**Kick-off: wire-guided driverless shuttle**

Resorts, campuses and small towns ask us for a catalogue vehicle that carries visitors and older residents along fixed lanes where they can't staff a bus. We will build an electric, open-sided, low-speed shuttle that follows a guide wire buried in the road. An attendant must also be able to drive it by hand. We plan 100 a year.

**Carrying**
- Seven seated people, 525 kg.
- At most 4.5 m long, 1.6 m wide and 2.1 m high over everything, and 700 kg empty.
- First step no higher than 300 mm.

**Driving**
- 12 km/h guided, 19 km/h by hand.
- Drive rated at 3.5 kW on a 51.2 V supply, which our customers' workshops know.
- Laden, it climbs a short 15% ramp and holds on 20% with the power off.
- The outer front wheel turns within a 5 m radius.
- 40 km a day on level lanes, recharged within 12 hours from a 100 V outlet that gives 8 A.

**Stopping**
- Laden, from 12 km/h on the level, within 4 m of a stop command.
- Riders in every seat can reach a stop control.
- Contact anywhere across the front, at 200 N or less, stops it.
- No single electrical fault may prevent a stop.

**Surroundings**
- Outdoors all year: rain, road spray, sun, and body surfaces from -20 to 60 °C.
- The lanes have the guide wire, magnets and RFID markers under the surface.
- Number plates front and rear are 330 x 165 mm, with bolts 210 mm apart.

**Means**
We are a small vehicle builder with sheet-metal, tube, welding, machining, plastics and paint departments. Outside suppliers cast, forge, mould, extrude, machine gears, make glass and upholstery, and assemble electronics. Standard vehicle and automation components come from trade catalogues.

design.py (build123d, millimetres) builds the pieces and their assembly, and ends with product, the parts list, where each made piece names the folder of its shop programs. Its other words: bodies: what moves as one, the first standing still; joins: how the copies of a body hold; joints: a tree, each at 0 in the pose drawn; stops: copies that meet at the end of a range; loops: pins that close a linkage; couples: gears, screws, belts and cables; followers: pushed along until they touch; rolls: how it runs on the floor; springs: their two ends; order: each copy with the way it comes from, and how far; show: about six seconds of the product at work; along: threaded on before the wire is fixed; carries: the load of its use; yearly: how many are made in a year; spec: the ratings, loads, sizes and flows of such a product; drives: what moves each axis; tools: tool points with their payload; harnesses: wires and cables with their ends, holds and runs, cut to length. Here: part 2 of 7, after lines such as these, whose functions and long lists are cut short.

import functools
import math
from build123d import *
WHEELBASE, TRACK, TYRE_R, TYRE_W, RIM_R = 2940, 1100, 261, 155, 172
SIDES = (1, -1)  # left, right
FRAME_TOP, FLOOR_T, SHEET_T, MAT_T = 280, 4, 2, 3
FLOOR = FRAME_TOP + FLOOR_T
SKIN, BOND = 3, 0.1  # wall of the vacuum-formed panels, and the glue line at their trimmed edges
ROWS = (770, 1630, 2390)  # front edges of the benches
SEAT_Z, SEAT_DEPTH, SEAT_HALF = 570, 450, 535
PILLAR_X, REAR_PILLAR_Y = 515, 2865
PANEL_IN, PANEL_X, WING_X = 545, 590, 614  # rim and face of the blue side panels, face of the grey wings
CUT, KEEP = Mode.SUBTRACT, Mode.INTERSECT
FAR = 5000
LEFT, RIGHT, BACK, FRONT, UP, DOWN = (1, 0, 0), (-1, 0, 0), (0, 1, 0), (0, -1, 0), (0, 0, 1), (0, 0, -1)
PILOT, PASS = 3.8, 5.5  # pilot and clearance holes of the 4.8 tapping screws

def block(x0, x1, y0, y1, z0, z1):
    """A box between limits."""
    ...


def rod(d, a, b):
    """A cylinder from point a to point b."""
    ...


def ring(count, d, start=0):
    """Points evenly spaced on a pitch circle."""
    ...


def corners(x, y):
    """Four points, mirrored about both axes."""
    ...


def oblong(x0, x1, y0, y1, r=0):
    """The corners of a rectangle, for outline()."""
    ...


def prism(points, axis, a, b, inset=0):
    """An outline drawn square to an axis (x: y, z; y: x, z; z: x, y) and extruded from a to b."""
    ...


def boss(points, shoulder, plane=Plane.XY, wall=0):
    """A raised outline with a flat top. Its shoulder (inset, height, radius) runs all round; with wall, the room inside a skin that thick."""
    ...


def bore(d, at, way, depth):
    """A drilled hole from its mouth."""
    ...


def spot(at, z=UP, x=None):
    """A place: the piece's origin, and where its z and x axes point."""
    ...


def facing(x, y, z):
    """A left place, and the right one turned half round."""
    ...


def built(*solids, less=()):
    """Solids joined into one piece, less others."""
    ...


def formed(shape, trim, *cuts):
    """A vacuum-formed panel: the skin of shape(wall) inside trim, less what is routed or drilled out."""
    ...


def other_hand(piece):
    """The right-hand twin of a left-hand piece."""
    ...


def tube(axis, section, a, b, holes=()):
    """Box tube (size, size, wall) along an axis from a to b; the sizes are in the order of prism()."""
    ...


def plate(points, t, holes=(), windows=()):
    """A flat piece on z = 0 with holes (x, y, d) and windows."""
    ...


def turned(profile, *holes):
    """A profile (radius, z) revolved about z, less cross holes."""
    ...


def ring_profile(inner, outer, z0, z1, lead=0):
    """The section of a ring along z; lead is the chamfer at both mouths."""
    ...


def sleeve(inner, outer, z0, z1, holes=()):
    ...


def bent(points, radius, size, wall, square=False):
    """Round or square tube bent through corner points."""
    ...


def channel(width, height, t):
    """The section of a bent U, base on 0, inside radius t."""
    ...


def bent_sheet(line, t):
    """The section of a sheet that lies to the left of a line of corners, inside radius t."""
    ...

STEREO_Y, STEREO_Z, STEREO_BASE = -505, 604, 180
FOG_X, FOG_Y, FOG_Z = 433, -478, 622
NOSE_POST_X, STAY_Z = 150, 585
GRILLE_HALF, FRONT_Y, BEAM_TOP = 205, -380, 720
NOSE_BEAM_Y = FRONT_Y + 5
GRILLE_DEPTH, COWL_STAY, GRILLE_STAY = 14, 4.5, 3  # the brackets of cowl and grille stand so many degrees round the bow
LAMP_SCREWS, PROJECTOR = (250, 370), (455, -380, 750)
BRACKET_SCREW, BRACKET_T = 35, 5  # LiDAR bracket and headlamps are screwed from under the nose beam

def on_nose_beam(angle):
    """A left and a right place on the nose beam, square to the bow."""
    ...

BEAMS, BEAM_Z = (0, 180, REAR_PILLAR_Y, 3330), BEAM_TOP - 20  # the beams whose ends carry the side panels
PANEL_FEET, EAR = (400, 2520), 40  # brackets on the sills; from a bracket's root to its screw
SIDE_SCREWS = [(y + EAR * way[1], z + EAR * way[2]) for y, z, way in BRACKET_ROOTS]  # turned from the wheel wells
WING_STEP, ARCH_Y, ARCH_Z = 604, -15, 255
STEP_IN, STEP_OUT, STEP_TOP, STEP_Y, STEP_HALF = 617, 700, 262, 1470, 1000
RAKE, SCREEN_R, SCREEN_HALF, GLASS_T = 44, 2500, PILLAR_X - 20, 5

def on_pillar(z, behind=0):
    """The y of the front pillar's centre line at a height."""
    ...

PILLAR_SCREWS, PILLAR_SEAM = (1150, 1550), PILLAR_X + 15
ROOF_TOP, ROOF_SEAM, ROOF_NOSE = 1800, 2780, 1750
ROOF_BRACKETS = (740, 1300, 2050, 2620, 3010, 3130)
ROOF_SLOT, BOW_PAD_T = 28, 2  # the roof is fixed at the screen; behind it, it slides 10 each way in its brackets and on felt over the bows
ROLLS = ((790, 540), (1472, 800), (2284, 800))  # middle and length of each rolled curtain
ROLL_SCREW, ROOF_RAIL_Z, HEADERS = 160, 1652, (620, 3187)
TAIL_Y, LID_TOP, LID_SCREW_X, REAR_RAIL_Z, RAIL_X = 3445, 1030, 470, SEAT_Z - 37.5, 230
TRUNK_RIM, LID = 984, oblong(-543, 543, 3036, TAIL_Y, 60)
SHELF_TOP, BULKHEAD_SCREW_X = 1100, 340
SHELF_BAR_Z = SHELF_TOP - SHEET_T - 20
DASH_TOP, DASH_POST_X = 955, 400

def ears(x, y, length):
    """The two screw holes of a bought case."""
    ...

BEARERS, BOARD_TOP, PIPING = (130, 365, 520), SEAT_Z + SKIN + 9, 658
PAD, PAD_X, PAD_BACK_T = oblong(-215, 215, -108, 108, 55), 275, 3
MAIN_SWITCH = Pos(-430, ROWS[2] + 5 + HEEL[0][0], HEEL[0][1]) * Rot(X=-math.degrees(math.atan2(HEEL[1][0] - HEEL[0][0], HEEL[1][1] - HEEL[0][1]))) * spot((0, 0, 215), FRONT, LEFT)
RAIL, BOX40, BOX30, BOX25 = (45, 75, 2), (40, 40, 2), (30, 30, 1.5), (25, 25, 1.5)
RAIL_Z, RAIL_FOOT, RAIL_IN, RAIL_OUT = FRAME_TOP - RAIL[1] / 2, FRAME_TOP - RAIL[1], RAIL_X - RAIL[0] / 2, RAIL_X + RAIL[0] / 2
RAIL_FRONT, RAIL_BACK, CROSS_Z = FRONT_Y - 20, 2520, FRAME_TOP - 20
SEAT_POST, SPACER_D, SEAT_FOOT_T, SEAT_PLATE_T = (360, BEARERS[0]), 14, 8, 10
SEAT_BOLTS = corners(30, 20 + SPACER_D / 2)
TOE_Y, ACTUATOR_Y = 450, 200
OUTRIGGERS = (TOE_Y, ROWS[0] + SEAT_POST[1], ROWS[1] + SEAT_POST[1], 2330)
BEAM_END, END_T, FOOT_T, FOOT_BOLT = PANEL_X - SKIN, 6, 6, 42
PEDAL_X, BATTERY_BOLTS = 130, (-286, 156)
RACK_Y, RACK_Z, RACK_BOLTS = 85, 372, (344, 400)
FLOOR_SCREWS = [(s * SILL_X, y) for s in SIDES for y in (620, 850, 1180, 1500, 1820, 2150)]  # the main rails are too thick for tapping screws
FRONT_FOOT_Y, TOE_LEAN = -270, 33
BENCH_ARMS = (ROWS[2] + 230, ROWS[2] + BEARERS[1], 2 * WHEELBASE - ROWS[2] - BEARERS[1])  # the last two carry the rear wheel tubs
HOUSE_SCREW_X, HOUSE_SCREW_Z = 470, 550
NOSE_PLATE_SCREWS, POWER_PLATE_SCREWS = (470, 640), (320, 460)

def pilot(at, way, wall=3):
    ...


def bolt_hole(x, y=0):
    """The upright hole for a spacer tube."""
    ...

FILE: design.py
def make_outrigger():
    return tube("x", BOX40, RAIL_OUT, STEP_IN - RAIL[0])


def make_seat_outrigger():
    return tube("x", BOX40, RAIL_OUT, STEP_IN - RAIL[0], [bolt_hole(-BATTERY_BOLTS[0])])


def make_seat_plate():
    """Welded under the outrigger with the four spacers bolted to it, which places them; a bench then unbolts from above."""
    return plate(oblong(-42, 42, -40, 40, 10), SEAT_PLATE_T, [(x, y, 8) for x, y in SEAT_BOLTS])


def make_tower_post():
    return tube("z", BOX40, FRAME_TOP, BEAM_Z - 20, [*(bore(SPACER_D, (0, 20, z), FRONT, 40) for z in RACK_BOLTS), *(pilot((0, -20, z), BACK) for z in NOSE_PLATE_SCREWS), pilot((20, 0, HOUSE_SCREW_Z), RIGHT, 40)])


def make_front_beam():
    return tube("x", BOX40, END_T - BEAM_END, BEAM_END - END_T, [pilot((s * HOUSE_SCREW_X, 0, 20), DOWN, 40) for s in SIDES])


def make_rear_beam():
    holes = [hole for s in SIDES for hole in (bolt_hole(s * (PILLAR_X - FOOT_BOLT)), bolt_hole(s * (PILLAR_X + FOOT_BOLT)), pilot((s * 400, 0, 20), DOWN), pilot((s * BULKHEAD_SCREW_X, -20, 0), BACK))]
    return tube("x", BOX40, END_T - BEAM_END, BEAM_END - END_T, holes)


def make_panel_bracket():
    return plate(oblong(-20, EAR + 14, -20, 20, 4), END_T, [(EAR, 0, 6)])


def make_nut_plate():
    return plate(oblong(-10, 10, -10, 10, 3), END_T, [(0, 0, 5)])


def make_small_end_plate():
    return plate(oblong(-15, 15, -15, 15, 3), END_T, [(0, 0, 6)])


def make_rail_end_plate():
    return plate(oblong(-RAIL[0] / 2, RAIL[0] / 2, -RAIL[1] / 2, RAIL[1] / 2, 4), END_T, [(0, 0, 6)])


def make_nose_rail():
    return tube("y", BOX40, FRONT_FOOT_Y - 60, BEAMS[1] + 20, [bolt_hole(0, FRONT_FOOT_Y + s * FOOT_BOLT) for s in SIDES])


TOE = Pos(0, TOE_Y, FRAME_TOP) * Rot(X=TOE_LEAN)  # z runs up the toe posts
TOE_SCREWS = (80, 400)


def make_toe_post():
    post = tube("z", BOX30, -50, 550, [pilot((0, 15, z), FRONT) for z in TOE_SCREWS])
    return built(post, less=[TOE.inverse() * block(-FAR, FAR, -FAR, FAR, a, b) for a, b in ((0, FRAME_TOP), (BEAM_Z - 20, FAR))])


def make_dash_post():
    return tube("z", BOX30, BEAM_TOP, DASH_TOP - SKIN - END_T)


def make_lid_post():
    return tube("z", BOX30, BEAM_TOP, LID_TOP - SKIN - END_T)


def make_top_bearer():
    return tube("y", BOX30, -165, -15)


def make_tail_stay():
    return tube("y", BOX30, BEAMS[3] + 15, TAIL_Y - SKIN - END_T)


GUARD, ARCH_PLATE_Z, TRUNK_SIDE_T, LAMP_PLATE_T = (440, PANEL_IN - 2), BEAM_TOP - 6, 1.5, 3  # the plates that shut the rear wheels off from bench and trunk


def make_arch_plate():
    half = (BEAMS[3] - BEAMS[2]) / 2 - 20
    return plate(oblong(*GUARD, -half, half), SHEET_T)


def make_corner_plate():
    front, step, back = BEAMS[3] + 20, TAIL_Y - 41, TAIL_Y - SKIN - 1
    return plate([(GUARD[0], front), (GUARD[1], front), (GUARD[1], step), (GUARD[1] - 5, step), (GUARD[1] - 7, back, 14), (GUARD[0], back)], SHEET_T)


def make_trunk_side():
    foot, front, back = ARCH_PLATE_Z + SHEET_T, BEAMS[2] + 21, TAIL_Y - 41
    notch = [(BEAMS[3] + s * 21, z) for s in SIDES[::-1] for z in (BEAM_TOP, foot)[::s]]
    return plate([(front, foot), *notch, (back, foot), (back, TRUNK_RIM, 5), (front, TRUNK_RIM, 5)], TRUNK_SIDE_T)


def make_wheel_guard():
    half = (GUARD[1] - GUARD[0]) / 2
    return plate([(-half, -100, 8), (half, -100, 8), (half, 0), (-half, 0)], SHEET_T)


def make_fascia_stay():
    return tube("x", BOX30, NOSE_POST_X + 15, FOG_X - 30)


def make_lamp_plate():
    """The fog lamp's stud clamps the fascia's corner to it."""
    return plate([(-70, STAY_Z - 15 - FOG_Z, 4), (24, STAY_Z - 15 - FOG_Z, 10), (24, 24, 20), (-24, 24, 20), (-70, -20, 4)], LAMP_PLATE_T, [(0, 0, 25)])


def make_nose_post():
    return tube("z", BOX30, CROSS_Z - 20, BEAM_TOP)


def make_nose_stay():
    return tube("y", BOX30, STEREO_Y + SKIN + END_T, FRONT_Y + 20, [pilot((0, STEREO_Y + 35, 15), DOWN)])


def make_nose_beam():
    pilots = [pilot((p.position.X, p.position.Y - NOSE_BEAM_Y, 15), DOWN) for angle in (COWL_STAY, GRILLE_STAY) for p in on_nose_beam(angle)]
    return tube("x", BOX30, -385, 385, pilots + [bore(10, (s * x, 0, 15), DOWN, 30) for s in SIDES for x in (BRACKET_SCREW, *LAMP_SCREWS)])


def make_kick_post():
    return tube("z", RAIL, FRAME_TOP, SEAT_Z - RAIL[1], [pilot((0, RAIL[1] / 2, z), FRONT) for z in POWER_PLATE_SCREWS])


def make_knee_plate():
    """Lapped over main rail, kick post and rear rail on both sides, it carries the springs' moment round the two knees."""
    front, back, top, under = RAIL_BACK - RAIL[1] + 6, RAIL_BACK - 6, SEAT_Z - 6, SEAT_Z - RAIL[1] + 6
    foot = [(front, FRAME_TOP - 6, 12), (front - 50, FRAME_TOP - 6, 30), (front - 95, RAIL_Z, 12), (front - 50, RAIL_FOOT + 6, 30), (back, RAIL_FOOT + 6, 5)]
    head = [(back, under, 12), (back + 42, under, 30), (back + 87, REAR_RAIL_Z, 12), (back + 42, top, 30), (front, top, 5)]
    return plate([*foot, *head], FORK_T)


def make_rail_cap():
    return plate(oblong(-RAIL[0] / 2, RAIL[0] / 2, -RAIL[1] / 2, RAIL[1] / 2, 4), FORK_T)


def make_rear_rail():
    return tube("y", RAIL, RAIL_BACK - RAIL[1], TAIL_Y - SKIN - END_T, [pilot((0, ROWS[2] + y, RAIL[1] / 2), DOWN) for y in BEARERS[:2]])


def make_bench_arm():
    return tube("x", BOX30, RAIL_OUT, 450)


def make_beam_post():
    return tube("z", BOX40, SEAT_Z, BEAM_Z - 20)


def make_foot_plate():
    return plate(oblong(-58, 58, -20, 20, 4), FOOT_T, [(0, 0, 12), *((s * FOOT_BOLT, 0, 9) for s in SIDES)])


BATTERY_POLE, POLE_X, PACK_BUS_X, STOP_CABLE_X, GROMMET_D = 60, 165, 280, -310, 35
FILLER, FILLER_D = (PEDAL_X, TOE_Y + 80), 60  # the opening over the brake fluid reservoir


def make_floor():
    bolts = [(x, y, 9) for y in OUTRIGGERS[1:3] for x in BATTERY_BOLTS] + [(s * SEAT_POST[0] + u, y + v, 9) for y in OUTRIGGERS[1:3] for s in SIDES for u, v in SEAT_BOLTS]
    slots = [oblong(s * (BEAM_END - END_T - 4), s * (BEAM_END + 4), PANEL_FEET[1] - 24, PANEL_FEET[1] + 24, 3) for s in SIDES]
    front = TOE_Y + 22
    edge = [(-610, front), (610, front), (610, 2600), (270, 2600), (270, 2438, 5), (-270, 2438, 5), (-270, 2600), (-610, 2600)]
    return plate(edge, FLOOR_T, [*bolts, *((x, y, PASS) for x, y in FLOOR_SCREWS), *((x, y, GROMMET_D) for x, y in FLOOR_GROMMETS), (*FILLER, FILLER_D)], slots)


FLOOR_GROMMETS = [p for y in OUTRIGGERS[1:3] for p in ((POLE_X, y - BATTERY_POLE), (POLE_X, y + BATTERY_POLE), (PACK_BUS_X, y + BATTERY_POLE), (STOP_CABLE_X, y + BATTERY_POLE))] + [(MAIN_SWITCH.position.X + s * 24, 2470) for s in SIDES]


def grommet(d, t):
    r = d / 2
    return turned([(r - 3.5, -4), (r - 0.5, -4), (r + 0.8, 0), (r, 0), (r, t), (r + 3.5, t, 0.9), (r + 3.5, t + 2.2, 0.9), (r - 3.5, t + 2.2)])


def blind_grommet(t):
    r = FILLER_D / 2
    return turned([(0, 0), (r - 4, 0), (r - 4, -4), (r - 0.5, -4), (r + 0.8, 0), (r, 0), (r, t), (r + 4, t), (r + 4, t + MAT_T, 1), (0, t + MAT_T)])


def mat(y0, y1, *holes):
    return plate(oblong(-584, 584, y0, y1, 20), MAT_T, holes)


def make_front_mat():
    return mat(TOE_Y + 30, ROWS[0] + 18, (*FILLER, FILLER_D + 12))


def make_middle_mat():
    return mat(ROWS[0] + 248, ROWS[1] + 18)


def make_rear_mat():
    return mat(ROWS[1] + 248, ROWS[2])


TOE_BOARD = TOE * spot((0, 15, 0), BACK, RIGHT)  # x points to the vehicle's right, y up the slope
THROTTLE, TOE_HALF, TOE_TOP, COLUMN_NOTCH = (-10, 110), 579, 474, (-260, -98, 325)


def make_toe_board():
    holes = [*((s * DASH_POST_X, z, PASS) for s in SIDES for z in TOE_SCREWS), *((x, y, PILOT) for x, y in ears(*THROTTLE, 60)), (*THROTTLE, 25)]
    slot, (*column, foot) = (-PEDAL_X - 9, -PEDAL_X + 9), COLUMN_NOTCH
    lower = [(-TOE_HALF, -6), (slot[0], -6), (slot[0], 160, 5), (slot[1], 160, 5), (slot[1], -6), (TOE_HALF, -6)]
    return plate([*lower, (TOE_HALF, TOE_TOP), (column[1], TOE_TOP), (column[1], foot, 10), (column[0], foot, 10), (column[0], TOE_TOP), (-TOE_HALF, TOE_TOP)], FLOOR_T, holes)


def make_column_seal():
    """Shuts the toe board's notch from the front, round the column shaft and the servo's head."""
    left, right, foot = COLUMN_NOTCH
    middles = [(TOE_BOARD.inverse() * COLUMN * Pos(X=x)).z_axis.intersect(Plane.XY.offset(-MAT_T / 2)) for x in (0, SERVO_X)]
    return plate(oblong(left - 15, right + 15, foot - 15, TOE_TOP, 5), MAT_T, [(p.X, p.Y, d) for p, d in zip(middles, (24, 67))])


TRUNK_UNITS = {"Computer": (-280, 3000, 260), "Router": (-290, 3270, 160), "Converter": (325, 2960, 200), "Charger": (315, 3120, 220), "Backup battery": (320, 3260, 150)}
TRUNK_FLOOR, WINDOW_TIES = oblong(-450, 450, BEAMS[2] - 20, TAIL_Y - SKIN - 4, 8), (-20, 60)
CABLE_WINDOW = oblong(-90, 130, BEAMS[2] + 18, BEAMS[2] + 105, 20)
BOARD_AT, BOARD_SIZE, BOARD_HOLES = (20, 3290), (160, 120), corners(74, 54)
COVER_H, COVER_MOUTH, COVER_SCREWS = 105, -115, corners(122, 75)


def make_trunk_floor():
    holes = [*((s * 400, y, PASS) for s in SIDES for y in BEAMS[2:]), *((*p, PILOT) for unit in TRUNK_UNITS.values() for p in ears(*unit)), *((BOARD_AT[0] + x, BOARD_AT[1] + y, 4.2) for x, y in BOARD_HOLES),
             *((BOARD_AT[0] + x, BOARD_AT[1] + y, PILOT) for x, y in COVER_SCREWS)]
    return plate(TRUNK_FLOOR, SHEET_T, holes, [CABLE_WINDOW])


def make_floor_seal():
    """Seals the trunk floor's edge to the arch plates and the tail panel."""
    beams = [block(-FAR, FAR, 0, BEAMS[2] + 21, 0, FAR), block(-FAR, FAR, BEAMS[3] - 20, BEAMS[3] + 20, 0, BEAM_TOP)]
    return built(prism(TRUNK_FLOOR, "z", ARCH_PLATE_Z + SHEET_T, BEAM_TOP + SHEET_T + 2, -4), less=[prism(TRUNK_FLOOR, "z", 0, BEAM_TOP + SHEET_T), prism(TRUNK_FLOOR, "z", 0, FAR, 6), *beams])


def make_window_seal():
    """Shuts the cable window round the two looms, once their plugs are through."""
    (x0, y0, _), _, (x1, y1, _), _ = CABLE_WINDOW
    notches = [p for x in WINDOW_TIES for p in ((x - 20, y0 - 12), (x - 20, y0 + 44, 19), (x + 20, y0 + 44, 19), (x + 20, y0 - 12))]
    return plate([(x0 - 12, y0 - 12, 10), *notches, (x1 + 12, y0 - 12, 10), (x1 + 12, y1 + 12, 10), (x0 - 12, y1 + 12, 10)], MAT_T)


BULKHEAD_SCREWS = [(s * BULKHEAD_SCREW_X, z) for s in SIDES for z in (BEAM_Z, SHELF_BAR_Z)]


def make_bulkhead():
    return plate(oblong(-488, 488, SEAT_Z + 5, SHELF_TOP, 20), SHEET_T, [(x, z, PASS) for x, z in BULKHEAD_SCREWS])


POWER_PLATE = spot((0, RAIL_BACK, 0), BACK, RIGHT)
POWER_UNITS = {"Inverter": (-85, 390, 200), "Contactor": (85, 445, 70), "Fuse box": (114, 337, 150)}
POWER_HALF, POWER_DEPTH, POWER_LIP, POWER_FOOT, POWER_TOP = 253, 160, 280, 224, 485
POWER_COVER_SCREWS = [(s * (POWER_LIP - 11), z) for s in SIDES for z in (260, 410)]
NOSE_PLATE = spot((0, -20, 0), FRONT, LEFT)
NOSE_UNITS = {"Body module": (100, 560, 170), "Nose switch": (-115, 560, 130), "Horn": (-115, 485, 70)}


def carrier_holes(screws, units):
    return [*((s * RAIL_X, z, PASS) for s in SIDES for z in screws), *((*p, PILOT) for unit in units.values() for p in ears(*unit))]


def make_power_plate():
    """Its two cheeks, the cover and the splash plate box the 51 V gear in; the cables come in under its front edge."""
    half = [(POWER_HALF, 0), (POWER_HALF, POWER_DEPTH - 3), (POWER_LIP, POWER_DEPTH - 3)]
    section = bent_sheet([(s * x, z) for s in SIDES[::-1] for x, z in half[::s]], 3)
    holes = [bore(d, (x, y, 0), UP, POWER_DEPTH) for x, y, d in [*carrier_holes(POWER_PLATE_SCREWS, POWER_UNITS), *((*p, PILOT) for p in POWER_COVER_SCREWS)]]
    return built(prism(section, "y", POWER_FOOT, POWER_TOP), less=[prism(oblong(0, 295, -20, 90, 10), "x", -FAR, FAR), *holes])


def make_power_cover():
    """The motor's cables pass its low corner, so it slides out to the right."""
    edge = [(-POWER_LIP, POWER_FOOT, 5), (POWER_LIP, POWER_FOOT, 5), (POWER_LIP, POWER_TOP, 5), (-60, POWER_TOP, 10), (-60, 425, 10), (-POWER_LIP, 425, 5)]
    return plate(edge, SHEET_T, [(*p, PASS) for p in POWER_COVER_SCREWS])


def make_splash_plate():
    """It rises to the rear, clear of the swing arms, and drains at its front edge."""
    return plate(oblong(3 - POWER_HALF, POWER_HALF - 3, 0, POWER_DEPTH, 3), SHEET_T)


def make_nose_plate():
    return plate(oblong(-250, 250, 450, 660, 8), 3, carrier_holes(NOSE_PLATE_SCREWS, NOSE_UNITS))


# ---------------------------------------------------------------- wheel housings
HOUSE_X, HOUSE_TOP, HOUSE_STAY_Y, HOUSE_PLUGS = RAIL_X + 20, BEAM_Z - 20, 260, [(530, y - 18) for y, _ in SIDE_SCREWS[:2]]
STAY_L, STAY_FLANGE, STAY_HOLES = 180, 18, (85, 165)
HOUSE_SCREWS = [(0, HOUSE_SCREW_Z), *((HOUSE_STAY_Y, FRAME_TOP + z) for z in STAY_HOLES)]
TUB_X, TUB_RIM, TUB_HALF, TUB_DRAFT, TUB_FOOT = GUARD[0], WING_X - 6, 318, 4, 245
TUB = [(s * y, ARCH_Z + z, r) for s in SIDES for y, z, r in ((TUB_HALF, -90, 40), (TUB_HALF, 128, 270), (135, 326, 270))[::s]]
TUB_TRIM = block(0, TUB_RIM, -FAR, FAR, TUB_FOOT, FAR)
FLAP, FLAP_BOLTS = (8, 150, 150, 280), [(x, 262) for x in (35, 120)]  # from the tub's rim inward, and heights
SCUTTLE = [(BEAMS[1] - 15, BEAM_TOP), (BEAMS[1] + 15, BEAM_TOP), (BEAMS[1] + 43, 760)]
SCUTTLE_GROMMET_D, SCUTTLE_HOLE = 24, 0.55  # for the column switch's lead, so far up the slope


def make_left_wheel_house():
    """Wall and roof of a front wheel well. The rack passes its notch, the damper's fork its window, and two plugged holes lead to the side screws."""
    section = bent_sheet([(BEAM_END - 2, HOUSE_TOP), (HOUSE_X, HOUSE_TOP), (HOUSE_X, FLOOR)], SHEET_T)
    front, back = -285, 425
    under = [(front - 10, 0), (front - 10, 308), (-125, 308, 10), (-115, 340, 10), (45, 340, 10), (45, 482, 15), (180, 482, 15), (180, 0)]
    behind = [(back + 10, 321), (203, HOUSE_TOP - 5), (203, FAR), (back + 10, FAR)]
    roof = [oblong(TOWER_X - 28, TOWER_X + 24, -32, 32, 5), oblong(DASH_POST_X - 22, DASH_POST_X + 18, 166, 300, 5)]
    holes = [*(bore(PASS, (HOUSE_X, *p), LEFT, SHEET_T) for p in HOUSE_SCREWS), *(bore(PASS, (HOUSE_SCREW_X, y, HOUSE_TOP), DOWN, SHEET_T) for y in BEAMS[:2]), *(bore(FILLER_D, (*p, HOUSE_TOP), DOWN, SHEET_T) for p in HOUSE_PLUGS)]
    return built(prism(section, "y", front, back), less=[*(prism(cut, "x", 0, FAR) for cut in (under, behind)), *(prism(cut, "z", 0, FAR) for cut in roof), *holes])


def make_right_wheel_house():
    return other_hand(make_left_wheel_house())


def make_housing_stay():
    """An angle, whose screw face lies on z = 0; it stands on a main rail or hangs from a bench arm."""
    section = bent_sheet([(-15, 0), (15, 0), (15, STAY_FLANGE)], SHEET_T)
    return built(prism(section, "x", 0, STAY_L), less=[bore(PILOT, (x, 0, 0), UP, SHEET_T) for x in STAY_HOLES])


def scuttle_hole():
    """The grommet's place on the scuttle plate's rear face; z points forward through the plate."""
    foot, top = (Vector(COLUMN_X, *p) for p in SCUTTLE[1:])
    return spot(foot + (top - foot) * SCUTTLE_HOLE, Vector(LEFT).cross(top - foot))


def make_scuttle_plate():
    """Shuts the slot between the toe board's beam and the dash."""
    holes = [bore(PASS, (s * HOUSE_SCREW_X, BEAMS[1], BEAM_TOP), UP, SHEET_T) for s in SIDES]
    return built(prism(bent_sheet(SCUTTLE, SHEET_T), "x", 2 - SCREEN_HALF, SCREEN_HALF - 2), less=[*holes, scuttle_hole() * bore(SCUTTLE_GROMMET_D, (0, 0, 0), UP, SHEET_T)])


@functools.cache
def tub_shape(wall):
    slope = math.tan(math.radians(TUB_DRAFT))
    return boss(TUB, [(-20 * slope, -TUB_RIM - 20), ((TUB_RIM - TUB_X) * slope, -TUB_X, 15)], Plane((0, 0, 0), FRONT, RIGHT), wall)


def tub_cuts():
    return [prism(oblong(-130, 130, 0, 365, 100), "x", TUB_X - 10, TUB_X + 10)]


def make_wheel_tub():
    """Closes a rear wheel off from bench and power gear. It goes in through the arch and over the backplate, and is drilled for a mud flap at both ends, so that it serves both sides."""
    screws = [bore(PASS, (TUB_X, y - WHEELBASE, BEARER_Z - 15 - z), LEFT, SKIN) for y in BENCH_ARMS[1:] for z in STAY_HOLES]
    return formed(tub_shape, TUB_TRIM, *tub_cuts(), *screws, *(tub_end(s) * bore(6.6, (s * x, z, 0), DOWN, SKIN) for s in SIDES for x, z in FLAP_BOLTS))


def tub_end(s):
    """The outer face of the tub's rear (1) or front (-1) wall, from its rim; y points up."""
    return Pos(TUB_RIM, s * TUB_HALF) * Rot(Z=s * TUB_DRAFT) * spot((0, 0, 0), (0, s, 0), (-s, 0, 0))


def make_mud_flap():
    return plate(oblong(*FLAP, 12), MAT_T, [(*p, 6.6) for p in FLAP_BOLTS])


# ---------------------------------------------------------------- roof frame
PILLAR_FOOT = BEAM_TOP + 40 + FOOT_T
PILLAR_KNEE = 872 + (FRONT_FOOT_Y - on_pillar(872)) * math.tan(math.radians(RAKE))
ROOF_RAIL_FRONT, ROOF_BOWS = 700, (1450, 2450)
FRONT_PILLAR = dict(points=[(0, FRONT_FOOT_Y, PILLAR_FOOT), (0, FRONT_FOOT_Y, PILLAR_KNEE), (0, on_pillar(ROOF_RAIL_Z), ROOF_RAIL_Z), (0, ROOF_RAIL_FRONT, ROOF_RAIL_Z)], radius=120, size=40, wall=2, square=True)
GRAB_TUBE = dict(points=[(0, FRONT_FOOT_Y + 20, 856), (0, 140, 856), (0, 150, 1125), (0, 552, 1570), (0, 552, ROOF_RAIL_Z - 20)], radius=80, size=16, wall=2)
BOW_Z = ROOF_TOP - SKIN - BOW_PAD_T - 12.5
ROOF_BOW = dict(points=[(s * x, 0, z) for s, run in ((-1, 1), (1, -1)) for x, z in ((PILLAR_X - 20, ROOF_RAIL_Z), (410, ROOF_RAIL_Z), (190, BOW_Z))[::run]], radius=80, size=25, wall=1.5, square=True)
CABIN_CAMERA_X, ROOF_SWITCH = 150, (-200, HEADERS[0], 130)


def make_front_pillar():
    return built(bent(**FRONT_PILLAR), less=[pilot((0, ROLLS[0][0] - ROLL_SCREW, ROOF_RAIL_Z - 20), UP)])


def make_grab_tube():
    return bent(**GRAB_TUBE)


def make_roof_bow():
    return bent(**ROOF_BOW)


def make_roof_rail():
    brackets = [pilot((20, y, 0), RIGHT, 40) for y in ROOF_BRACKETS]  # drilled through, so one rail serves both sides
    return tube("y", BOX40, ROOF_RAIL_FRONT, 3200, brackets + [pilot((0, y + s * ROLL_SCREW, -20), UP) for y, _ in ROLLS for s in SIDES if y + s * ROLL_SCREW > ROOF_RAIL_FRONT])


def make_front_header():
    holes = [*(pilot((x, 0, -12.5), UP) for x in (-15, 15, CABIN_CAMERA_X)), *(pilot((x, 0, 12.5), DOWN) for x, _ in ears(*ROOF_SWITCH))]
    return tube("x", BOX25, -SCREEN_HALF, SCREEN_HALF, holes)


def make_rear_header():
    return tube("x", BOX25, -SCREEN_HALF, SCREEN_HALF, [pilot((0, 0, -12.5), UP), *(pilot((s * 300, 6, -12.5), UP) for s in SIDES)])


def make_rear_pillar():
    return tube("z", BOX40, BEAM_TOP + FOOT_T, ROOF_RAIL_Z - 20, [pilot((-20, 0, z), LEFT) for z in PILLAR_SCREWS])


def make_cover_block():
    return tube("z", BOX30, -50, 50)


def make_shelf_bar():
    return tube("x", BOX40, -SCREEN_HALF, SCREEN_HALF, [hole for s in SIDES for hole in (pilot((s * 400, 0, 20), DOWN), pilot((s * BULKHEAD_SCREW_X, -20, 0), BACK))])


# ---------------------------------------------------------------- seat frames
BEARER_Z, SIDE_BAR_X, BACK_LEAN, BACK_KNEE, RAIL_TOP = SEAT_Z - 15, 527, 15, 660, 445
BACKREST = Pos(0, BEARERS[2], BACK_KNEE) * Rot(X=-BACK_LEAN)  # z runs up the rail's legs
BACK_BAR, LINK_T, EDGE_BEARER, SIDE_BAR = 320, 2.5, 40, (BEARERS[0] - 15, 585)


def up_back(x, height):
    return tuple((BACKREST * Pos(x, 0, height)).position)


GRAB_RAIL = dict(points=[p for s in SIDES for p in ((s * SIDE_BAR_X, BEARERS[2], SEAT_Z), up_back(s * SIDE_BAR_X, 0), up_back(s * SIDE_BAR_X, RAIL_TOP))[::s]], radius=70, size=25, wall=2)
CENTRE_POST = dict(points=[(0, BEARERS[2], SEAT_Z), up_back(0, 0), up_back(0, BACK_BAR - 12.5)], radius=70, size=19, wall=1.5)
LOOP_OUT, LOOP_SCREW, BACK_ROD = SIDE_BAR_X + 37.5 + LINK_T, (591.5, 823), 255
HIP_LOOP = dict(points=[(0, y, z) for y, z in ((560, BEARER_Z - 15), (598, 882), (245, 912), (135, 820), (200, BEARER_Z), (335, BEARER_Z), (548, 838))], radius=50, size=25, wall=2)
HIP_RAIL_X, HIP_RAIL_TOP, HIP_RAIL_FEET = 552, 870, (BENCH_ARMS[0] - 27.5, REAR_PILLAR_Y - 32.5)


def hip_rail(s):
    """Takes the lean of the rear bench's outer rider inside the quarter, from the bench arm to the rear beam"""
    front, back = HIP_RAIL_FEET
    side = [(front, BEARER_Z), (front + 48, HIP_RAIL_TOP), (back, HIP_RAIL_TOP), (back, BEAM_Z - 20)]
    return dict(points=[(s * 330, front, BEARER_Z), *((s * HIP_RAIL_X, y, z) for y, z in side)], radius=50, size=25, wall=2)


def make_left_hip_rail():
    return bent(**hip_rail(1))


def make_right_hip_rail():
    return bent(**hip_rail(-1))


def make_seat_foot():
    return plate(oblong(-42, 42, -40, 40, 10), SEAT_FOOT_T, [(0, 0, 12), *((x, y, 9) for x, y in SEAT_BOLTS)])


def make_seat_post():
    return tube("z", (40, 40, 3), FLOOR + SEAT_FOOT_T, SEAT_Z - 60)


def make_seat_arm():
    return tube("y", (40, 30, 3), EDGE_BEARER - 15, BEARERS[1] + 15)


def make_seat_bearer():
    return tube("x", BOX30, 15 - SIDE_BAR_X, SIDE_BAR_X - 15, [pilot((s * RAIL_X, 0, 15), DOWN) for s in SIDES])


def make_edge_bearer():
    """Carries a rider who sits on the bench's front edge."""
    return tube("x", BOX30, -465, 465)


def make_side_bar():
    return tube("y", BOX30, *SIDE_BAR)


def make_grab_rail():
    return bent(**GRAB_RAIL)


def make_centre_post():
    return bent(**CENTRE_POST)


def make_hip_loop():
    return built(bent(**HIP_LOOP), less=[bore(6.6, (-15, *LOOP_SCREW), LEFT, 30)])


def make_hip_gusset():
    """Fills the foot of the hip loop."""
    (y0, z0), (y1, z1), (y2, _), (y3, z3) = (p[1:] for p in HIP_LOOP["points"][3:])
    height = 95
    return plate([(y1, z1, 45), (y2, z1, 45), (y2 + round((y3 - y2) * height / (z3 - z1)), z1 + height, 3), (y1 + round((y0 - y1) * height / (z0 - z1)), z1 + height, 3)], SHEET_T)


def make_rail_link():
    """Ties the grab rail's leg to the hip loop, which then braces it."""
    return plate(oblong(532, 606, 808, 848, 8), LINK_T, [(*LOOP_SCREW, 6.6)])


def make_stop_shelf():
    return plate([(s * p[0], *p[1:]) for s in SIDES for p in [(8, -22, 7), (8, -82, 3), (34, -82, 9), (34, -12.5)][::s]], 5)


def make_square_cap():
    edge = oblong(-15, 15, -15, 15, 3)
    return built(prism(edge, "z", 0, 3), prism(edge, "z", -12, 0, BOX30[2] - 0.02))


def make_round_cap():
    return turned([(0, -12), (10.52, -12), (10.52, 0), (12.5, 0), (12.5, 3, 2), (0, 3)])


def make_back_bar():
    screws = [bore(d, (s * PAD_X + t * 130, y, 0), FRONT, 3) for s in SIDES for t in SIDES for d, y in ((10, 12.5), (PASS, -9.5))]  # the heads pass the rear wall
    return tube("x", BOX25, 12.5 - SIDE_BAR_X, SIDE_BAR_X - 12.5, [*screws, *(pilot((s * 22, 0, 12.5), DOWN) for s in SIDES)])


def make_back_rod():
    return sleeve(9, 12, CENTRE_POST["size"] / 2, SIDE_BAR_X - 12.5)


def make_rail_padding():
    return sleeve(25, 42, -450, 450, holes=[block(0, 30, -0.5, 0.5, -450, 450)])


def make_stop_box():
    return built(boss(oblong(-34, 34, -82, -14, 9), [(0, 0), (1, 55, 3)]), block(-34, 34, -20, 12, 0, 3), less=[bore(22, (0, -48, 55), DOWN, 30), *(bore(PASS, (s * 22, 0, 0), UP, 3) for s in SIDES)])


def make_stop_button():
    return turned([(0, 30), (10.9, 30), (10.9, 55), (14, 55), (14, 72), (20, 74), (20, 88, 5), (0, 91)])


# ---------------------------------------------------------------- suspension
FORK, FORK_T, FORK_EYE, EYE_D, BUSH_D = 44.4, 4, 30, 30, 22  # every pivot is an M10 bolt through a bush in a bent fork
ARM, ARM_SPREAD, LOWER_Z, UPPER_Z = 167, 75, RAIL_FOOT - FORK_EYE, FRAME_TOP + FORK_EYE
WISHBONE_T, WISHBONE_NECK = 12, 36  # the lower outer eye takes 2.3 times the brake force
OUTER_X, KINGPIN_X, UPRIGHT_WEB, DAMPER_Z = RAIL_X + ARM, 465, 23, 400
DAMPER, SPRING_SEAT, SPRING_LENGTH, SPRING_D, SPRING_WIRE = 260, 55, 160, 64, 9
TOWER_Z = BEAM_Z - 20 - FORK_EYE
TOWER_X = OUTER_X - math.sqrt(DAMPER ** 2 - (TOWER_Z - DAMPER_Z) ** 2)
SWING_Y, REAR_EYE, REAR_TOP = 2380, (3120, LOWER_Z + 20 + FORK_EYE), (3020, SEAT_Z - RAIL[1] - FORK_EYE)
CASTER, KINGPIN_LEAN, ANCHOR_FOOT, BARREL_R, WEB_T = 5, 7, 48, 18, 5  # 23 of trail centre the steering, and the lean leaves a scrub radius of 59
CASTERED = Pos(Z=TYRE_R) * Rot(X=-CASTER)
KNUCKLES = [CASTERED * p * Rot(Y=-KINGPIN_LEAN) * Pos(-BARREL_R, 0, ANCHOR_FOOT) for p in facing(KINGPIN_X + BARREL_R, 0, -ANCHOR_FOOT)]  # z runs up the kingpin
BARREL, LUG_T = (-56, 98), 10  # the kingpin barrel's ends
LUGS = (BARREL[0] - 3.4 - LUG_T, BARREL[1] + 3.1)  # the bolt clamps both lugs on a sleeve, which leaves the knuckle 0.5 of end play
EYE, KINGPIN_BARREL = ring_profile(BUSH_D, EYE_D, -20, 20, 0.8), ring_profile(BUSH_D, 2 * BARREL_R, *BARREL, 0.8)
STEER_ARM, BALL_UP, HOSE_PORT = (-21, 104), 24, 62  # full lock: 45 degrees inside, 41 outside, a turning radius of 4.5 m
STEER_ARM_T, BALL_D, BALL_TAPER = 15, 24, (16, 14.5)  # 1:10 seat; arm and studs bear the servo's peak, 5.5 kN, with a wheel against a kerb
INNER_LOCK, OUTER_LOCK = -9.7, -3.4  # the arm's two faces that meet the upright at full lock, 20 degrees short of the tie rod's dead centre
ANCHOR_X, WHEEL_FACE, BACKPLATE_BOLTS, STUD_CIRCLE, STUD_PITCH = 26, 110, corners(30, 30), 100, 1.5  # wheels: 4 x M12 x 1.5 on PCD 100
NUT_SEAT, NUT_CONE = WHEEL_FACE + 7, math.tan(math.radians(30))  # 60 degree cone seats centre the wheel and take its torque


def make_fork():
    with BuildPart() as part:
        add(prism(channel(FORK, FORK_EYE + 16, FORK_T), "x", -18, 18))
        add(prism([(-18, 0), (18, 0), (18, FORK_EYE + 16, 14), (-18, FORK_EYE + 16, 14)], "y", -40, 40), mode=KEEP)
        add(rod(10.2, (0, -40, FORK_EYE), (0, 40, FORK_EYE)), mode=CUT)
    return part.part


def make_eye():
    return turned(EYE)


def make_pivot_bush():
    return sleeve(10.1, BUSH_D + 0.04, -22, 22)


def make_wishbone():
    r = EYE_D / 2
    half = [(r, ARM_SPREAD - 17), (r, ARM_SPREAD + 17), (34, ARM_SPREAD + 17, 20), (ARM - 22, WISHBONE_NECK / 2, 20), (ARM - r, WISHBONE_NECK / 2)]
    return plate([(100, 0, 12), (28, ARM_SPREAD - 17, 10), *half, *((p[0], -p[1], *p[2:]) for p in half[::-1]), (28, 17 - ARM_SPREAD, 10)], WISHBONE_T)


def make_upright():
    section = [(UPRIGHT_WEB - p[1], p[0], *p[2:]) for p in channel(FORK, UPRIGHT_WEB + 17, FORK_T)]
    return built(prism(section, "z", LOWER_Z - 20, DAMPER_Z + 18), less=[rod(10.2, (0, -40, z), (0, 40, z)) for z in (LOWER_Z, UPPER_Z, DAMPER_Z)])


def kingpin_lug(z):
    """Its root is centred on the upright's web, so its length and offset set lean and caster."""
    eye = (KNUCKLES[0] * Pos(Z=z + LUG_T)).position
    back, y = round((OUTER_X + UPRIGHT_WEB - eye.X) / math.cos(math.radians(KINGPIN_LEAN)), 2), round(-eye.Y)
    return plate([(back, y - 18), (17, -18, 14), (17, 18, 14), (back, y + 18)], LUG_T, [(0, 0, 12.2)])


def make_lower_kingpin_lug():
    return kingpin_lug(LUGS[0])


def make_upper_kingpin_lug():
    return kingpin_lug(LUGS[1])


def make_kingpin_barrel():
    return turned(KINGPIN_BARREL)


def make_kingpin_sleeve():
    return sleeve(12.2, 16, LUGS[0] + LUG_T, LUGS[1])


def make_bronze_bush():
    return turned([(8.03, 3), (14, 3), (14, 0), (11.02, 0), (11.02, -22), (8.03, -22)])


def make_anchor_plate():
    return plate(oblong(-45, 45, -ANCHOR_FOOT, 62, 10), 8, [(0, 0, 25.2), *((x, y, 8) for x, y in BACKPLATE_BOLTS)])

def make_knuckle_web():
    """Two of these tie the leaning barrel to the anchor plate."""
    height = 106
    return plate([(0, 0), (BARREL_R, 0, 3), (BARREL_R + round(height * math.tan(math.radians(KINGPIN_LEAN))), height, 3), (0, height)], WEB_T)


def steering_arm_blank(s):
    """The hole for the leaning barrel is as wide as its slant asks."""
    x, y = STEER_ARM
    lean = math.radians(KNUCKLES[0].z_axis.direction.get_angle(Vector(UP)))
    barrel = round(2 * BARREL_R / math.cos(lean) + STEER_ARM_T * math.tan(lean) + 0.1, 1)
    nose = [(-26, -10, 20), (OUTER_LOCK, -36, 5), (OUTER_LOCK, -52, 3), (12, -52, 8), (28, -20, 30)]
    edge = [*nose, (28, 62, 40), (x + 13, y + 18, 17), (x - 18, y + 18, 17), (x - 18, y - 10, 17), (INNER_LOCK, 58, 25), (INNER_LOCK, 28, 12), (-26, 12, 20)]
    return plate([(s * p[0], *p[1:]) for p in edge], STEER_ARM_T, [(0, 0, barrel)])


def make_left_steering_arm():
    seat = Solid.make_cone(BALL_TAPER[1] / 2, BALL_TAPER[0] / 2, STEER_ARM_T, Plane((*STEER_ARM, 0)))
    return built(steering_arm_blank(1), less=[seat])


def make_right_steering_arm():
    return other_hand(make_left_steering_arm())


# Taper rollers 30205 and 30204: d, D, T, B, C; roller diameter and number, angles of the cup and of the rollers, the cones' apex and the rollers' distance from it.
INNER_BEARING, OUTER_BEARING = (25, 52, 16.25, 15, 13, 6.3, 16, 13.856, 11.921, -82.886, 93.196), (20, 47, 15.25, 14, 12, 6.3, 14, 13.134, 11.067, -77.809, 87.262)
HUB_MOUTH, STUB_SHOULDER, HUB_WASHER, HUB_WASHER_T, CASE_SEAT = 32, 41, 109, 6, 41.99
STUB_PITCH, STUB_FLAT, FLAT_ROOT, STUB_END = 1.5, 6.5, HUB_WASHER - 0.5, 138.5  # the flat keys the washer, so that a creeping cone can't turn the nut
HUB_NUT, CROWN_D = HUB_WASHER + HUB_WASHER_T, 22  # castle nut DIN 935
SPLIT_PIN = HUB_NUT + 16  # six slots and two cross holes pin it every 30 degrees: 0.03 to 0.15 of end play
INNER_CUP, OUTER_CUP = STUB_SHOULDER + INNER_BEARING[2], HUB_WASHER - OUTER_BEARING[2]
INNER_SEAT, OUTER_SEAT = ((size[1] - 0.04) / 2 for size in (INNER_BEARING, OUTER_BEARING))  # P7
INNER_JOURNAL, OUTER_JOURNAL = ((size[0] - 0.02) / 2 for size in (INNER_BEARING, OUTER_BEARING))  # g6
STUB = [(0, 18.5), (12.5, 18.5), (12.5, ANCHOR_X), (17.5, ANCHOR_X), (17.5, STUB_SHOULDER - 1.5), (16.5, STUB_SHOULDER), (INNER_JOURNAL, STUB_SHOULDER, 1), (INNER_JOURNAL, 58), (OUTER_JOURNAL, 92), (OUTER_JOURNAL, 107),
        (9, 108), (8, 108), (8, STUB_END - 1), (7, STUB_END), (0, STUB_END)]
HUB = [(21, INNER_CUP + 2), (23, INNER_CUP), (INNER_SEAT, INNER_CUP), (INNER_SEAT, HUB_MOUTH + 1), (27, HUB_MOUTH), (33, HUB_MOUTH), (33, 94, 3), (64, 94), (64, 104), (30, 104), (30, 117), (29, 118),
       (24.5, 118), (OUTER_SEAT, 117), (OUTER_SEAT, OUTER_CUP), (21, OUTER_CUP)]


def make_stub_axle():
    return turned(STUB, block(STUB_FLAT, 10, -10, 10, FLAT_ROOT, STUB_END), *(Rot(Z=a) * cross_hole(SPLIT_PIN, 4) for a in (0, 90)))


def make_keyed_washer():
    hole = bore(16.2, (0, 0, 0), UP, HUB_WASHER_T) & block(-10, STUB_FLAT + 0.1, -10, 10, 0, HUB_WASHER_T)
    return built(bore(28, (0, 0, 0), UP, HUB_WASHER_T), less=[hole])


def make_castle_nut():
    slots = [Rot(Z=a) * block(-2.25, 2.25, -15, 15, 13, 19) for a in (0, 60, 120)]
    return built(hexagon(ACROSS_FLATS[16], 0, 13), bore(CROWN_D, (0, 0, 0), UP, 19), less=[bore(16, (0, 0, 0), UP, 19), *slots])


def make_split_pin():
    """Along y, with its legs opened round the castle nut's crown."""
    r = CROWN_D / 2
    leg = [(0, r), (1.7, r), (1.7, r + 0.4), (9, r + 2.4), (8.6, r + 4), (0, r + 1.7)]
    legs = [prism([(s * x, y) for x, y in leg], "z", -1.5, 1.5) for s in SIDES]
    return built(rod(3.6, (0, -r - 1.5, 0), (0, r + 1, 0)), Pos(Y=-r - 3.6) * sleeve(3.5, 7.1, -1.5, 1.5), *legs)


def make_hub():
    return turned(HUB, *(bore(12, (x, y, 94), UP, 10) for x, y in ring(4, STUD_CIRCLE, 45)))


def bearing_cup(size):
    _, outside, _, _, width, _, _, angle, _, apex, _ = size
    slope, standing = math.tan(math.radians(angle)), (Align.CENTER, Align.CENTER, Align.MIN)
    with BuildPart() as ring:
        Cylinder(outside / 2, width, align=standing)
        fillet(ring.edges().filter_by(GeomType.CIRCLE).sort_by(Axis.Z)[0], 1)
        Cone(0.04 - apex * slope, 0.04 + (width - apex) * slope, width, align=standing, mode=CUT)
    return ring.part


def bearing_cone(size):
    """The inner ring with its rollers and cage."""
    d, outside, back, width, _, roller, count, angle, lean, apex, reach = size
    half, long = math.radians(angle - lean), 0.68 * width  # the roller's own taper
    low, high = back - 0.87 * width, back - 0.19 * width  # the raceway lies between two ribs
    r_low, r_high = ((z - apex) * math.tan(math.radians(lean) - half) + 0.05 for z in (low, high))
    cage, flare, rib = (d + outside) / 4 + 0.2 * roller, 0.41 * width * math.tan(math.radians(lean)), 0.12 * roller
    with BuildPart() as ring:
        with Locations((0, 0, (low + high) / 2)):
            Cone(cage - flare, cage + flare, 0.82 * width)
            Cone(cage - flare - rib, cage + flare - rib, 0.82 * width, mode=CUT)
        with Locations(*[Rot(Z=360 * k / count) * Pos(Z=apex) * Rot(Y=lean) * Pos(Z=reach) for k in range(count)]):
            Cone((reach - long / 2) * math.tan(half), (reach + long / 2) * math.tan(half), long)
        with BuildSketch(Plane.XZ):
            Polygon((d / 2, back - width), (r_low + rib, back - width), (r_low + rib, low), (r_low, low), (r_high, high), (r_high + 0.35 * roller, high), (r_high + 0.35 * roller, back), (d / 2, back), align=None)
        revolve(axis=Axis.Z)
        fillet(ring.edges().filter_by(GeomType.CIRCLE).group_by(Axis.Z)[-1].sort_by(SortBy.RADIUS)[0], 1)
    return ring.part


def make_hub_seal():
    return turned([(17.5, 4), (19, 0), (26, 0), (26, 7), (24, 7), (24, 2), (21, 2), (20, 6), (17.5, 6)])


def make_grease_cap():
    return turned([(22.5, 111), (OUTER_SEAT + 0.045, 111), (OUTER_SEAT + 0.045, 118), (25.5, 118), (25.5, 120), (23.5, 120), (23.5, 141, 6), (0, 141), (0, 140), (22.5, 140, 5)])


def make_wheel_stud():
    return turned([(0, 90), (9, 90), (9, 94), (6.02, 94), (6.02, 104), (6, 104), (6, 140), (0, 140)])


def make_backplate():
    shoes = sleeve(140, 163, 48, 82, holes=[block(-90, 90, -12, 12, 0, 100)])
    cylinder = rod(24, (62, -30, 62), (62, 30, 62))
    posts = [bore(12, (x, y, ANCHOR_X), UP, 30) for x, y in (*ring(4, 150, 45), (62, 0))]
    unions = [bore(20, (0, s * HOSE_PORT, ANCHOR_X), DOWN, 22) for s in SIDES]
    dish = turned([(22, ANCHOR_X), (80, ANCHOR_X), (95, 40), (95, 46), (92, 46), (92, 41), (79, ANCHOR_X + 3), (22, ANCHOR_X + 3)])
    return built(dish, shoes, cylinder, *posts, *unions, less=[bore(9, (x, y, ANCHOR_X), UP, 3) for x, y in BACKPLATE_BOLTS])


def make_brake_drum():
    return turned([(30.1, 104), (82, 104), (82, 44), (89, 44), (88, WHEEL_FACE, 6), (30.1, WHEEL_FACE)], *(bore(13, (x, y, 104), UP, 6) for x, y in ring(4, STUD_CIRCLE, 45)))


def make_wheel():
    """12 x 4.5 alloy wheel with six twin spokes; z runs outward from the kingpin."""
    barrel = turned([(RIM_R, 20), (RIM_R, 27), (153, 28), (153, 142), (RIM_R, 143), (RIM_R, 152, 3), (158, 152, 3), (147, 138), (148, 24), (160, 20)])
    centre = turned([(30.1, WHEEL_FACE), (72, WHEEL_FACE), (68, 135, 4), (34, 138), (30, 148, 4), (0, 150), (0, 145), (26, 143), (30.1, 125)])
    spokes = [Rot(Z=60 * k + s * 5) * prism([(60, 118), (150, 122), (150, 141), (60, 135)], "y", s * 9 - 6.5, s * 9 + 6.5) for k in range(6) for s in SIDES]
    seat = turned([(0, WHEEL_FACE), (7, WHEEL_FACE), (7, NUT_SEAT), (7 + 7 * NUT_CONE, NUT_SEAT + 7), (15, NUT_SEAT + 7), (15, 160), (0, 160)])
    valve = [Rot(Z=30) * bore(d, (150 - 0.6 * at, 0, 122 + 0.8 * at), (-0.6, 0, 0.8), length) for d, at, length in ((7, 0, 24), (9, 22, 10))]
    return built(barrel, centre, *spokes, *valve, less=[Pos(x, y) * seat for x, y in ring(4, STUD_CIRCLE, 45)])


def make_wheel_nut():
    with BuildPart() as part:
        add(hexagon(21, 0, 20))
        add(turned([(6, 0.5), (7 + 0.5 * NUT_CONE, 0.5), (7 + 10 * NUT_CONE, 10), (7 + 10 * NUT_CONE, 18), (10, 20), (6, 20)]), mode=KEEP)
    return part.part


def make_tyre():
    mid, w = TRACK / 2 - KINGPIN_X, TYRE_W / 2
    grooves = [p for z in (-36, -12) for p in ((TYRE_R, z - 3), (TYRE_R - 6, z - 2), (TYRE_R - 6, z + 2), (TYRE_R, z + 3))]
    half = [(TYRE_R - 14, 12 - w, 20), (200, 8 - w, 40), (153, -47), (153, -57), (RIM_R, -58), (RIM_R + 1, -66), (208, -w - 2, 70), (TYRE_R, 8 - w, 22), *grooves]
    sipes = [Rot(Z=10 * k + 2.5 * s) * block(TYRE_R - 9, TYRE_R + 5, -2.5, 2.5, mid + s * 46, mid + s * 80) for k in range(36) for s in SIDES]
    return built(turned([(p[0], mid + s * p[1], *p[2:]) for s in SIDES for p in half[::s]]), less=sipes)


def damper_eye(z):
    return Pos(Z=z) * Rot(X=90) * sleeve(10.1, 28, -22, 22)


def make_damper_body():
    return built(damper_eye(0), turned([(0, 10), (10, 10), (10, 24), (17, 30), (17, SPRING_SEAT - 5), (34, SPRING_SEAT - 5), (34, SPRING_SEAT), (21, SPRING_SEAT), (21, 170), (6.05, 170), (6.05, 60), (0, 60)]))


def make_damper_rod():
    seat = SPRING_SEAT + SPRING_LENGTH
    return built(damper_eye(DAMPER), turned([(0, 110), (6, 110), (6, seat - 6), (21, seat - 6), (21, seat), (34, seat), (34, seat + 5), (8, seat + 5), (8, DAMPER - 10), (0, DAMPER - 10)]))


def make_road_spring():
    return sleeve(SPRING_D - 2 * SPRING_WIRE, SPRING_D, 0, SPRING_LENGTH)


SWING, SWING_TUBE, CRUSH_D = (40, 60, 4), (60, 40, 4), 16  # arms and cross tube bear the body's roll; the axle bolts pass beside the arms, so no hole cuts their flanges
SWING_TOP, SWING_TUBE_Y = REAR_EYE[1] - FORK_EYE, 2620
SWING_Z, PAD_BOLTS = SWING_TOP - SWING[1] / 2, corners((SWING[0] + CRUSH_D) / 2, 38)


def make_swing_arm():
    return tube("y", SWING, SWING_Y + EYE_D / 2 + END_T, REAR_EYE[0] + 30)


def make_crush_tube():
    return sleeve(11, CRUSH_D, -SWING[1], 0)


def make_swing_tube():
    return tube("x", SWING_TUBE, SWING[0] / 2 - RAIL_X, RAIL_X - SWING[0] / 2)


def make_end_plate():
    return plate(oblong(-SWING[1] / 2, SWING[1] / 2, -SWING[0] / 2, SWING[0] / 2, 4), END_T)


# ---------------------------------------------------------------- transaxle and motor
FINAL_RATIO, FIRST_RATIO, COUNTER, MOTOR, DRIVE_LEAN = 3.75, 13 / 3, 95, 159, 36  # 16.25 to 1; shaft distances from the axle
AXLE = Pos(0, WHEELBASE, TYRE_R)
DRIVE = AXLE * spot((0, 0, 0), LEFT, (0, -math.cos(math.radians(DRIVE_LEAN)), math.sin(math.radians(DRIVE_LEAN))))  # z along the axle, x toward the motor
BRAKE_TEE = -130
MOTOR_FACE, MOTOR_END, MOTOR_BOLTS, BRAKE_BOLTS = 55, 265, ring(3, 186), ring(3, 132)
BRAKE_R, BRAKE_L = 74, 62  # 64 N m holds the laden vehicle on 20 degrees
BRAKE_HUB, KEY_AT, KEY_L = (1, 29), 3, 25  # key DIN 6885 A, 6 x 6
KEY_SEAT = spot((6.5, 0, KEY_AT + KEY_L / 2), LEFT, UP)


def make_transaxle():
    def gear_case(inset):
        return prism([(-88, -112, 86), (MOTOR + 48, -42, 45), (MOTOR + 48, 42, 45), (-88, 112, 86)], "z", inset - MOTOR_FACE, MOTOR_FACE - inset, inset)

    level, end = DRIVE.inverse() * AXLE, KINGPIN_X + ANCHOR_X
    pads = [level * block(s * RAIL_X - 40, s * RAIL_X + 40, -w, w, SWING_TOP - TYRE_R, top) for s in SIDES for w, top in ((52, -42), (20, -16))]
    flanges = [level * block(s * (end - 10), s * end, -42, 42, -42, 42) for s in SIDES]
    holes = [*(level * bore(10, (s * RAIL_X + x, y, -42), DOWN, 30) for s in SIDES for x, y in PAD_BOLTS), *(level * rod(8, (s * end, y, z), (s * (end - 10), y, z)) for s in SIDES for y, z in BACKPLATE_BOLTS),
             *(bore(6, (MOTOR + x, y, MOTOR_FACE), DOWN, 12) for x, y in MOTOR_BOLTS)]
    tee = level * block(BRAKE_TEE - 15, BRAKE_TEE + 15, -15, 15, 20, 55)
    seats = [rod(25.1, (0, 0, -end), (0, 0, end)), rod(20.1, (COUNTER, 0, -53), (COUNTER, 0, 53)), rod(20.1, (MOTOR, 0, -53), (MOTOR, 0, MOTOR_FACE))]
    return built(gear_case(0), rod(54, (0, 0, -end), (0, 0, end)), bore(204, (MOTOR, 0, MOTOR_FACE), DOWN, 12), *pads, *flanges, tee, less=[gear_case(7), *seats, *holes])


def make_differential():
    return turned([(12.55, -47.8), (24, -47.8), (24, -40), (75, -40), (75, -18), (38, -18), (38, 25), (24, 38), (24, 47.8), (12.55, 47.8), (12.55, 20.2), (30, 20.2), (30, -20.2), (12.55, -20.2)])


def make_countershaft():
    return turned([(0, -52.8), (10, -52.8), (10, -42), (19.7, -42), (19.7, -16), (13, -16), (13, 24), (52, 24), (52, 42), (10, 42), (10, 52.8), (0, 52.8)])


def make_input_pinion():
    return built(turned([(0, -52.8), (10, -52.8), (10, 22), (11.7, 22), (11.7, 47.8), (10, 47.8), (10, MOTOR_FACE), (0, MOTOR_FACE)]), spline(MOTOR_FACE, MOTOR_FACE + 25))


def spline(z0, z1, d=19):
    """A ten-tooth spline."""
    return prism([p for tooth in zip(ring(10, d), ring(10, d - 4, 18)) for p in tooth], "z", z0, z1)


def make_half_shaft():
    inner = -KINGPIN_X
    return built(turned([(0, inner + 6), (20, inner + 6), (28, inner + 20), (12.5, inner + 20), (12.5, 70), (8, 70), (8, 138), (0, 138)]), spline(70, 108, 24))


def make_rear_hub():
    flange = turned([(0, 70), (20, 70), (22, 94), (64, 94), (64, 104), (30, 104), (30, 118), (24, 118), (24, 109), (0, 109)], spline(70, 109, 24))
    return built(flange, *(bore(12, (x, y, 104), UP, 36) for x, y in ring(4, STUD_CIRCLE, 45)))


MOTOR_POSTS = (90, 130, 170)


def make_motor_stator():
    case = turned([(15.05, MOTOR_FACE), (102, MOTOR_FACE), (102, MOTOR_FACE + 8), (80, MOTOR_FACE + 8), (80, MOTOR_END, 8), (10.05, MOTOR_END), (10.05, 245), (46, 245), (46, 85), (15.05, 85)])
    terminals = Rot(Z=DRIVE_LEAN - 90) * block(70, 95, -18, 18, MOTOR_POSTS[0] - 20, MOTOR_POSTS[2] + 20)
    return built(case, terminals, *sockets("Motor stator"), less=[*(bore(6.6, (x, y, MOTOR_FACE), UP, 8) for x, y in MOTOR_BOLTS), *(bore(6, (x, y, MOTOR_END), DOWN, 14) for x, y in BRAKE_BOLTS)])


def make_motor_rotor():
    return turned([(0, MOTOR_FACE + 1), (15, MOTOR_FACE + 1), (15, 85.2), (45, 85.2), (45, 244.8), (10, 244.8), (10, MOTOR_END + 31), (0, MOTOR_END + 31)], spline(MOTOR_FACE, MOTOR_FACE + 27), Pos(Z=MOTOR_END) * KEY_SEAT * extrude(SlotOverall(KEY_L, 6), 6))
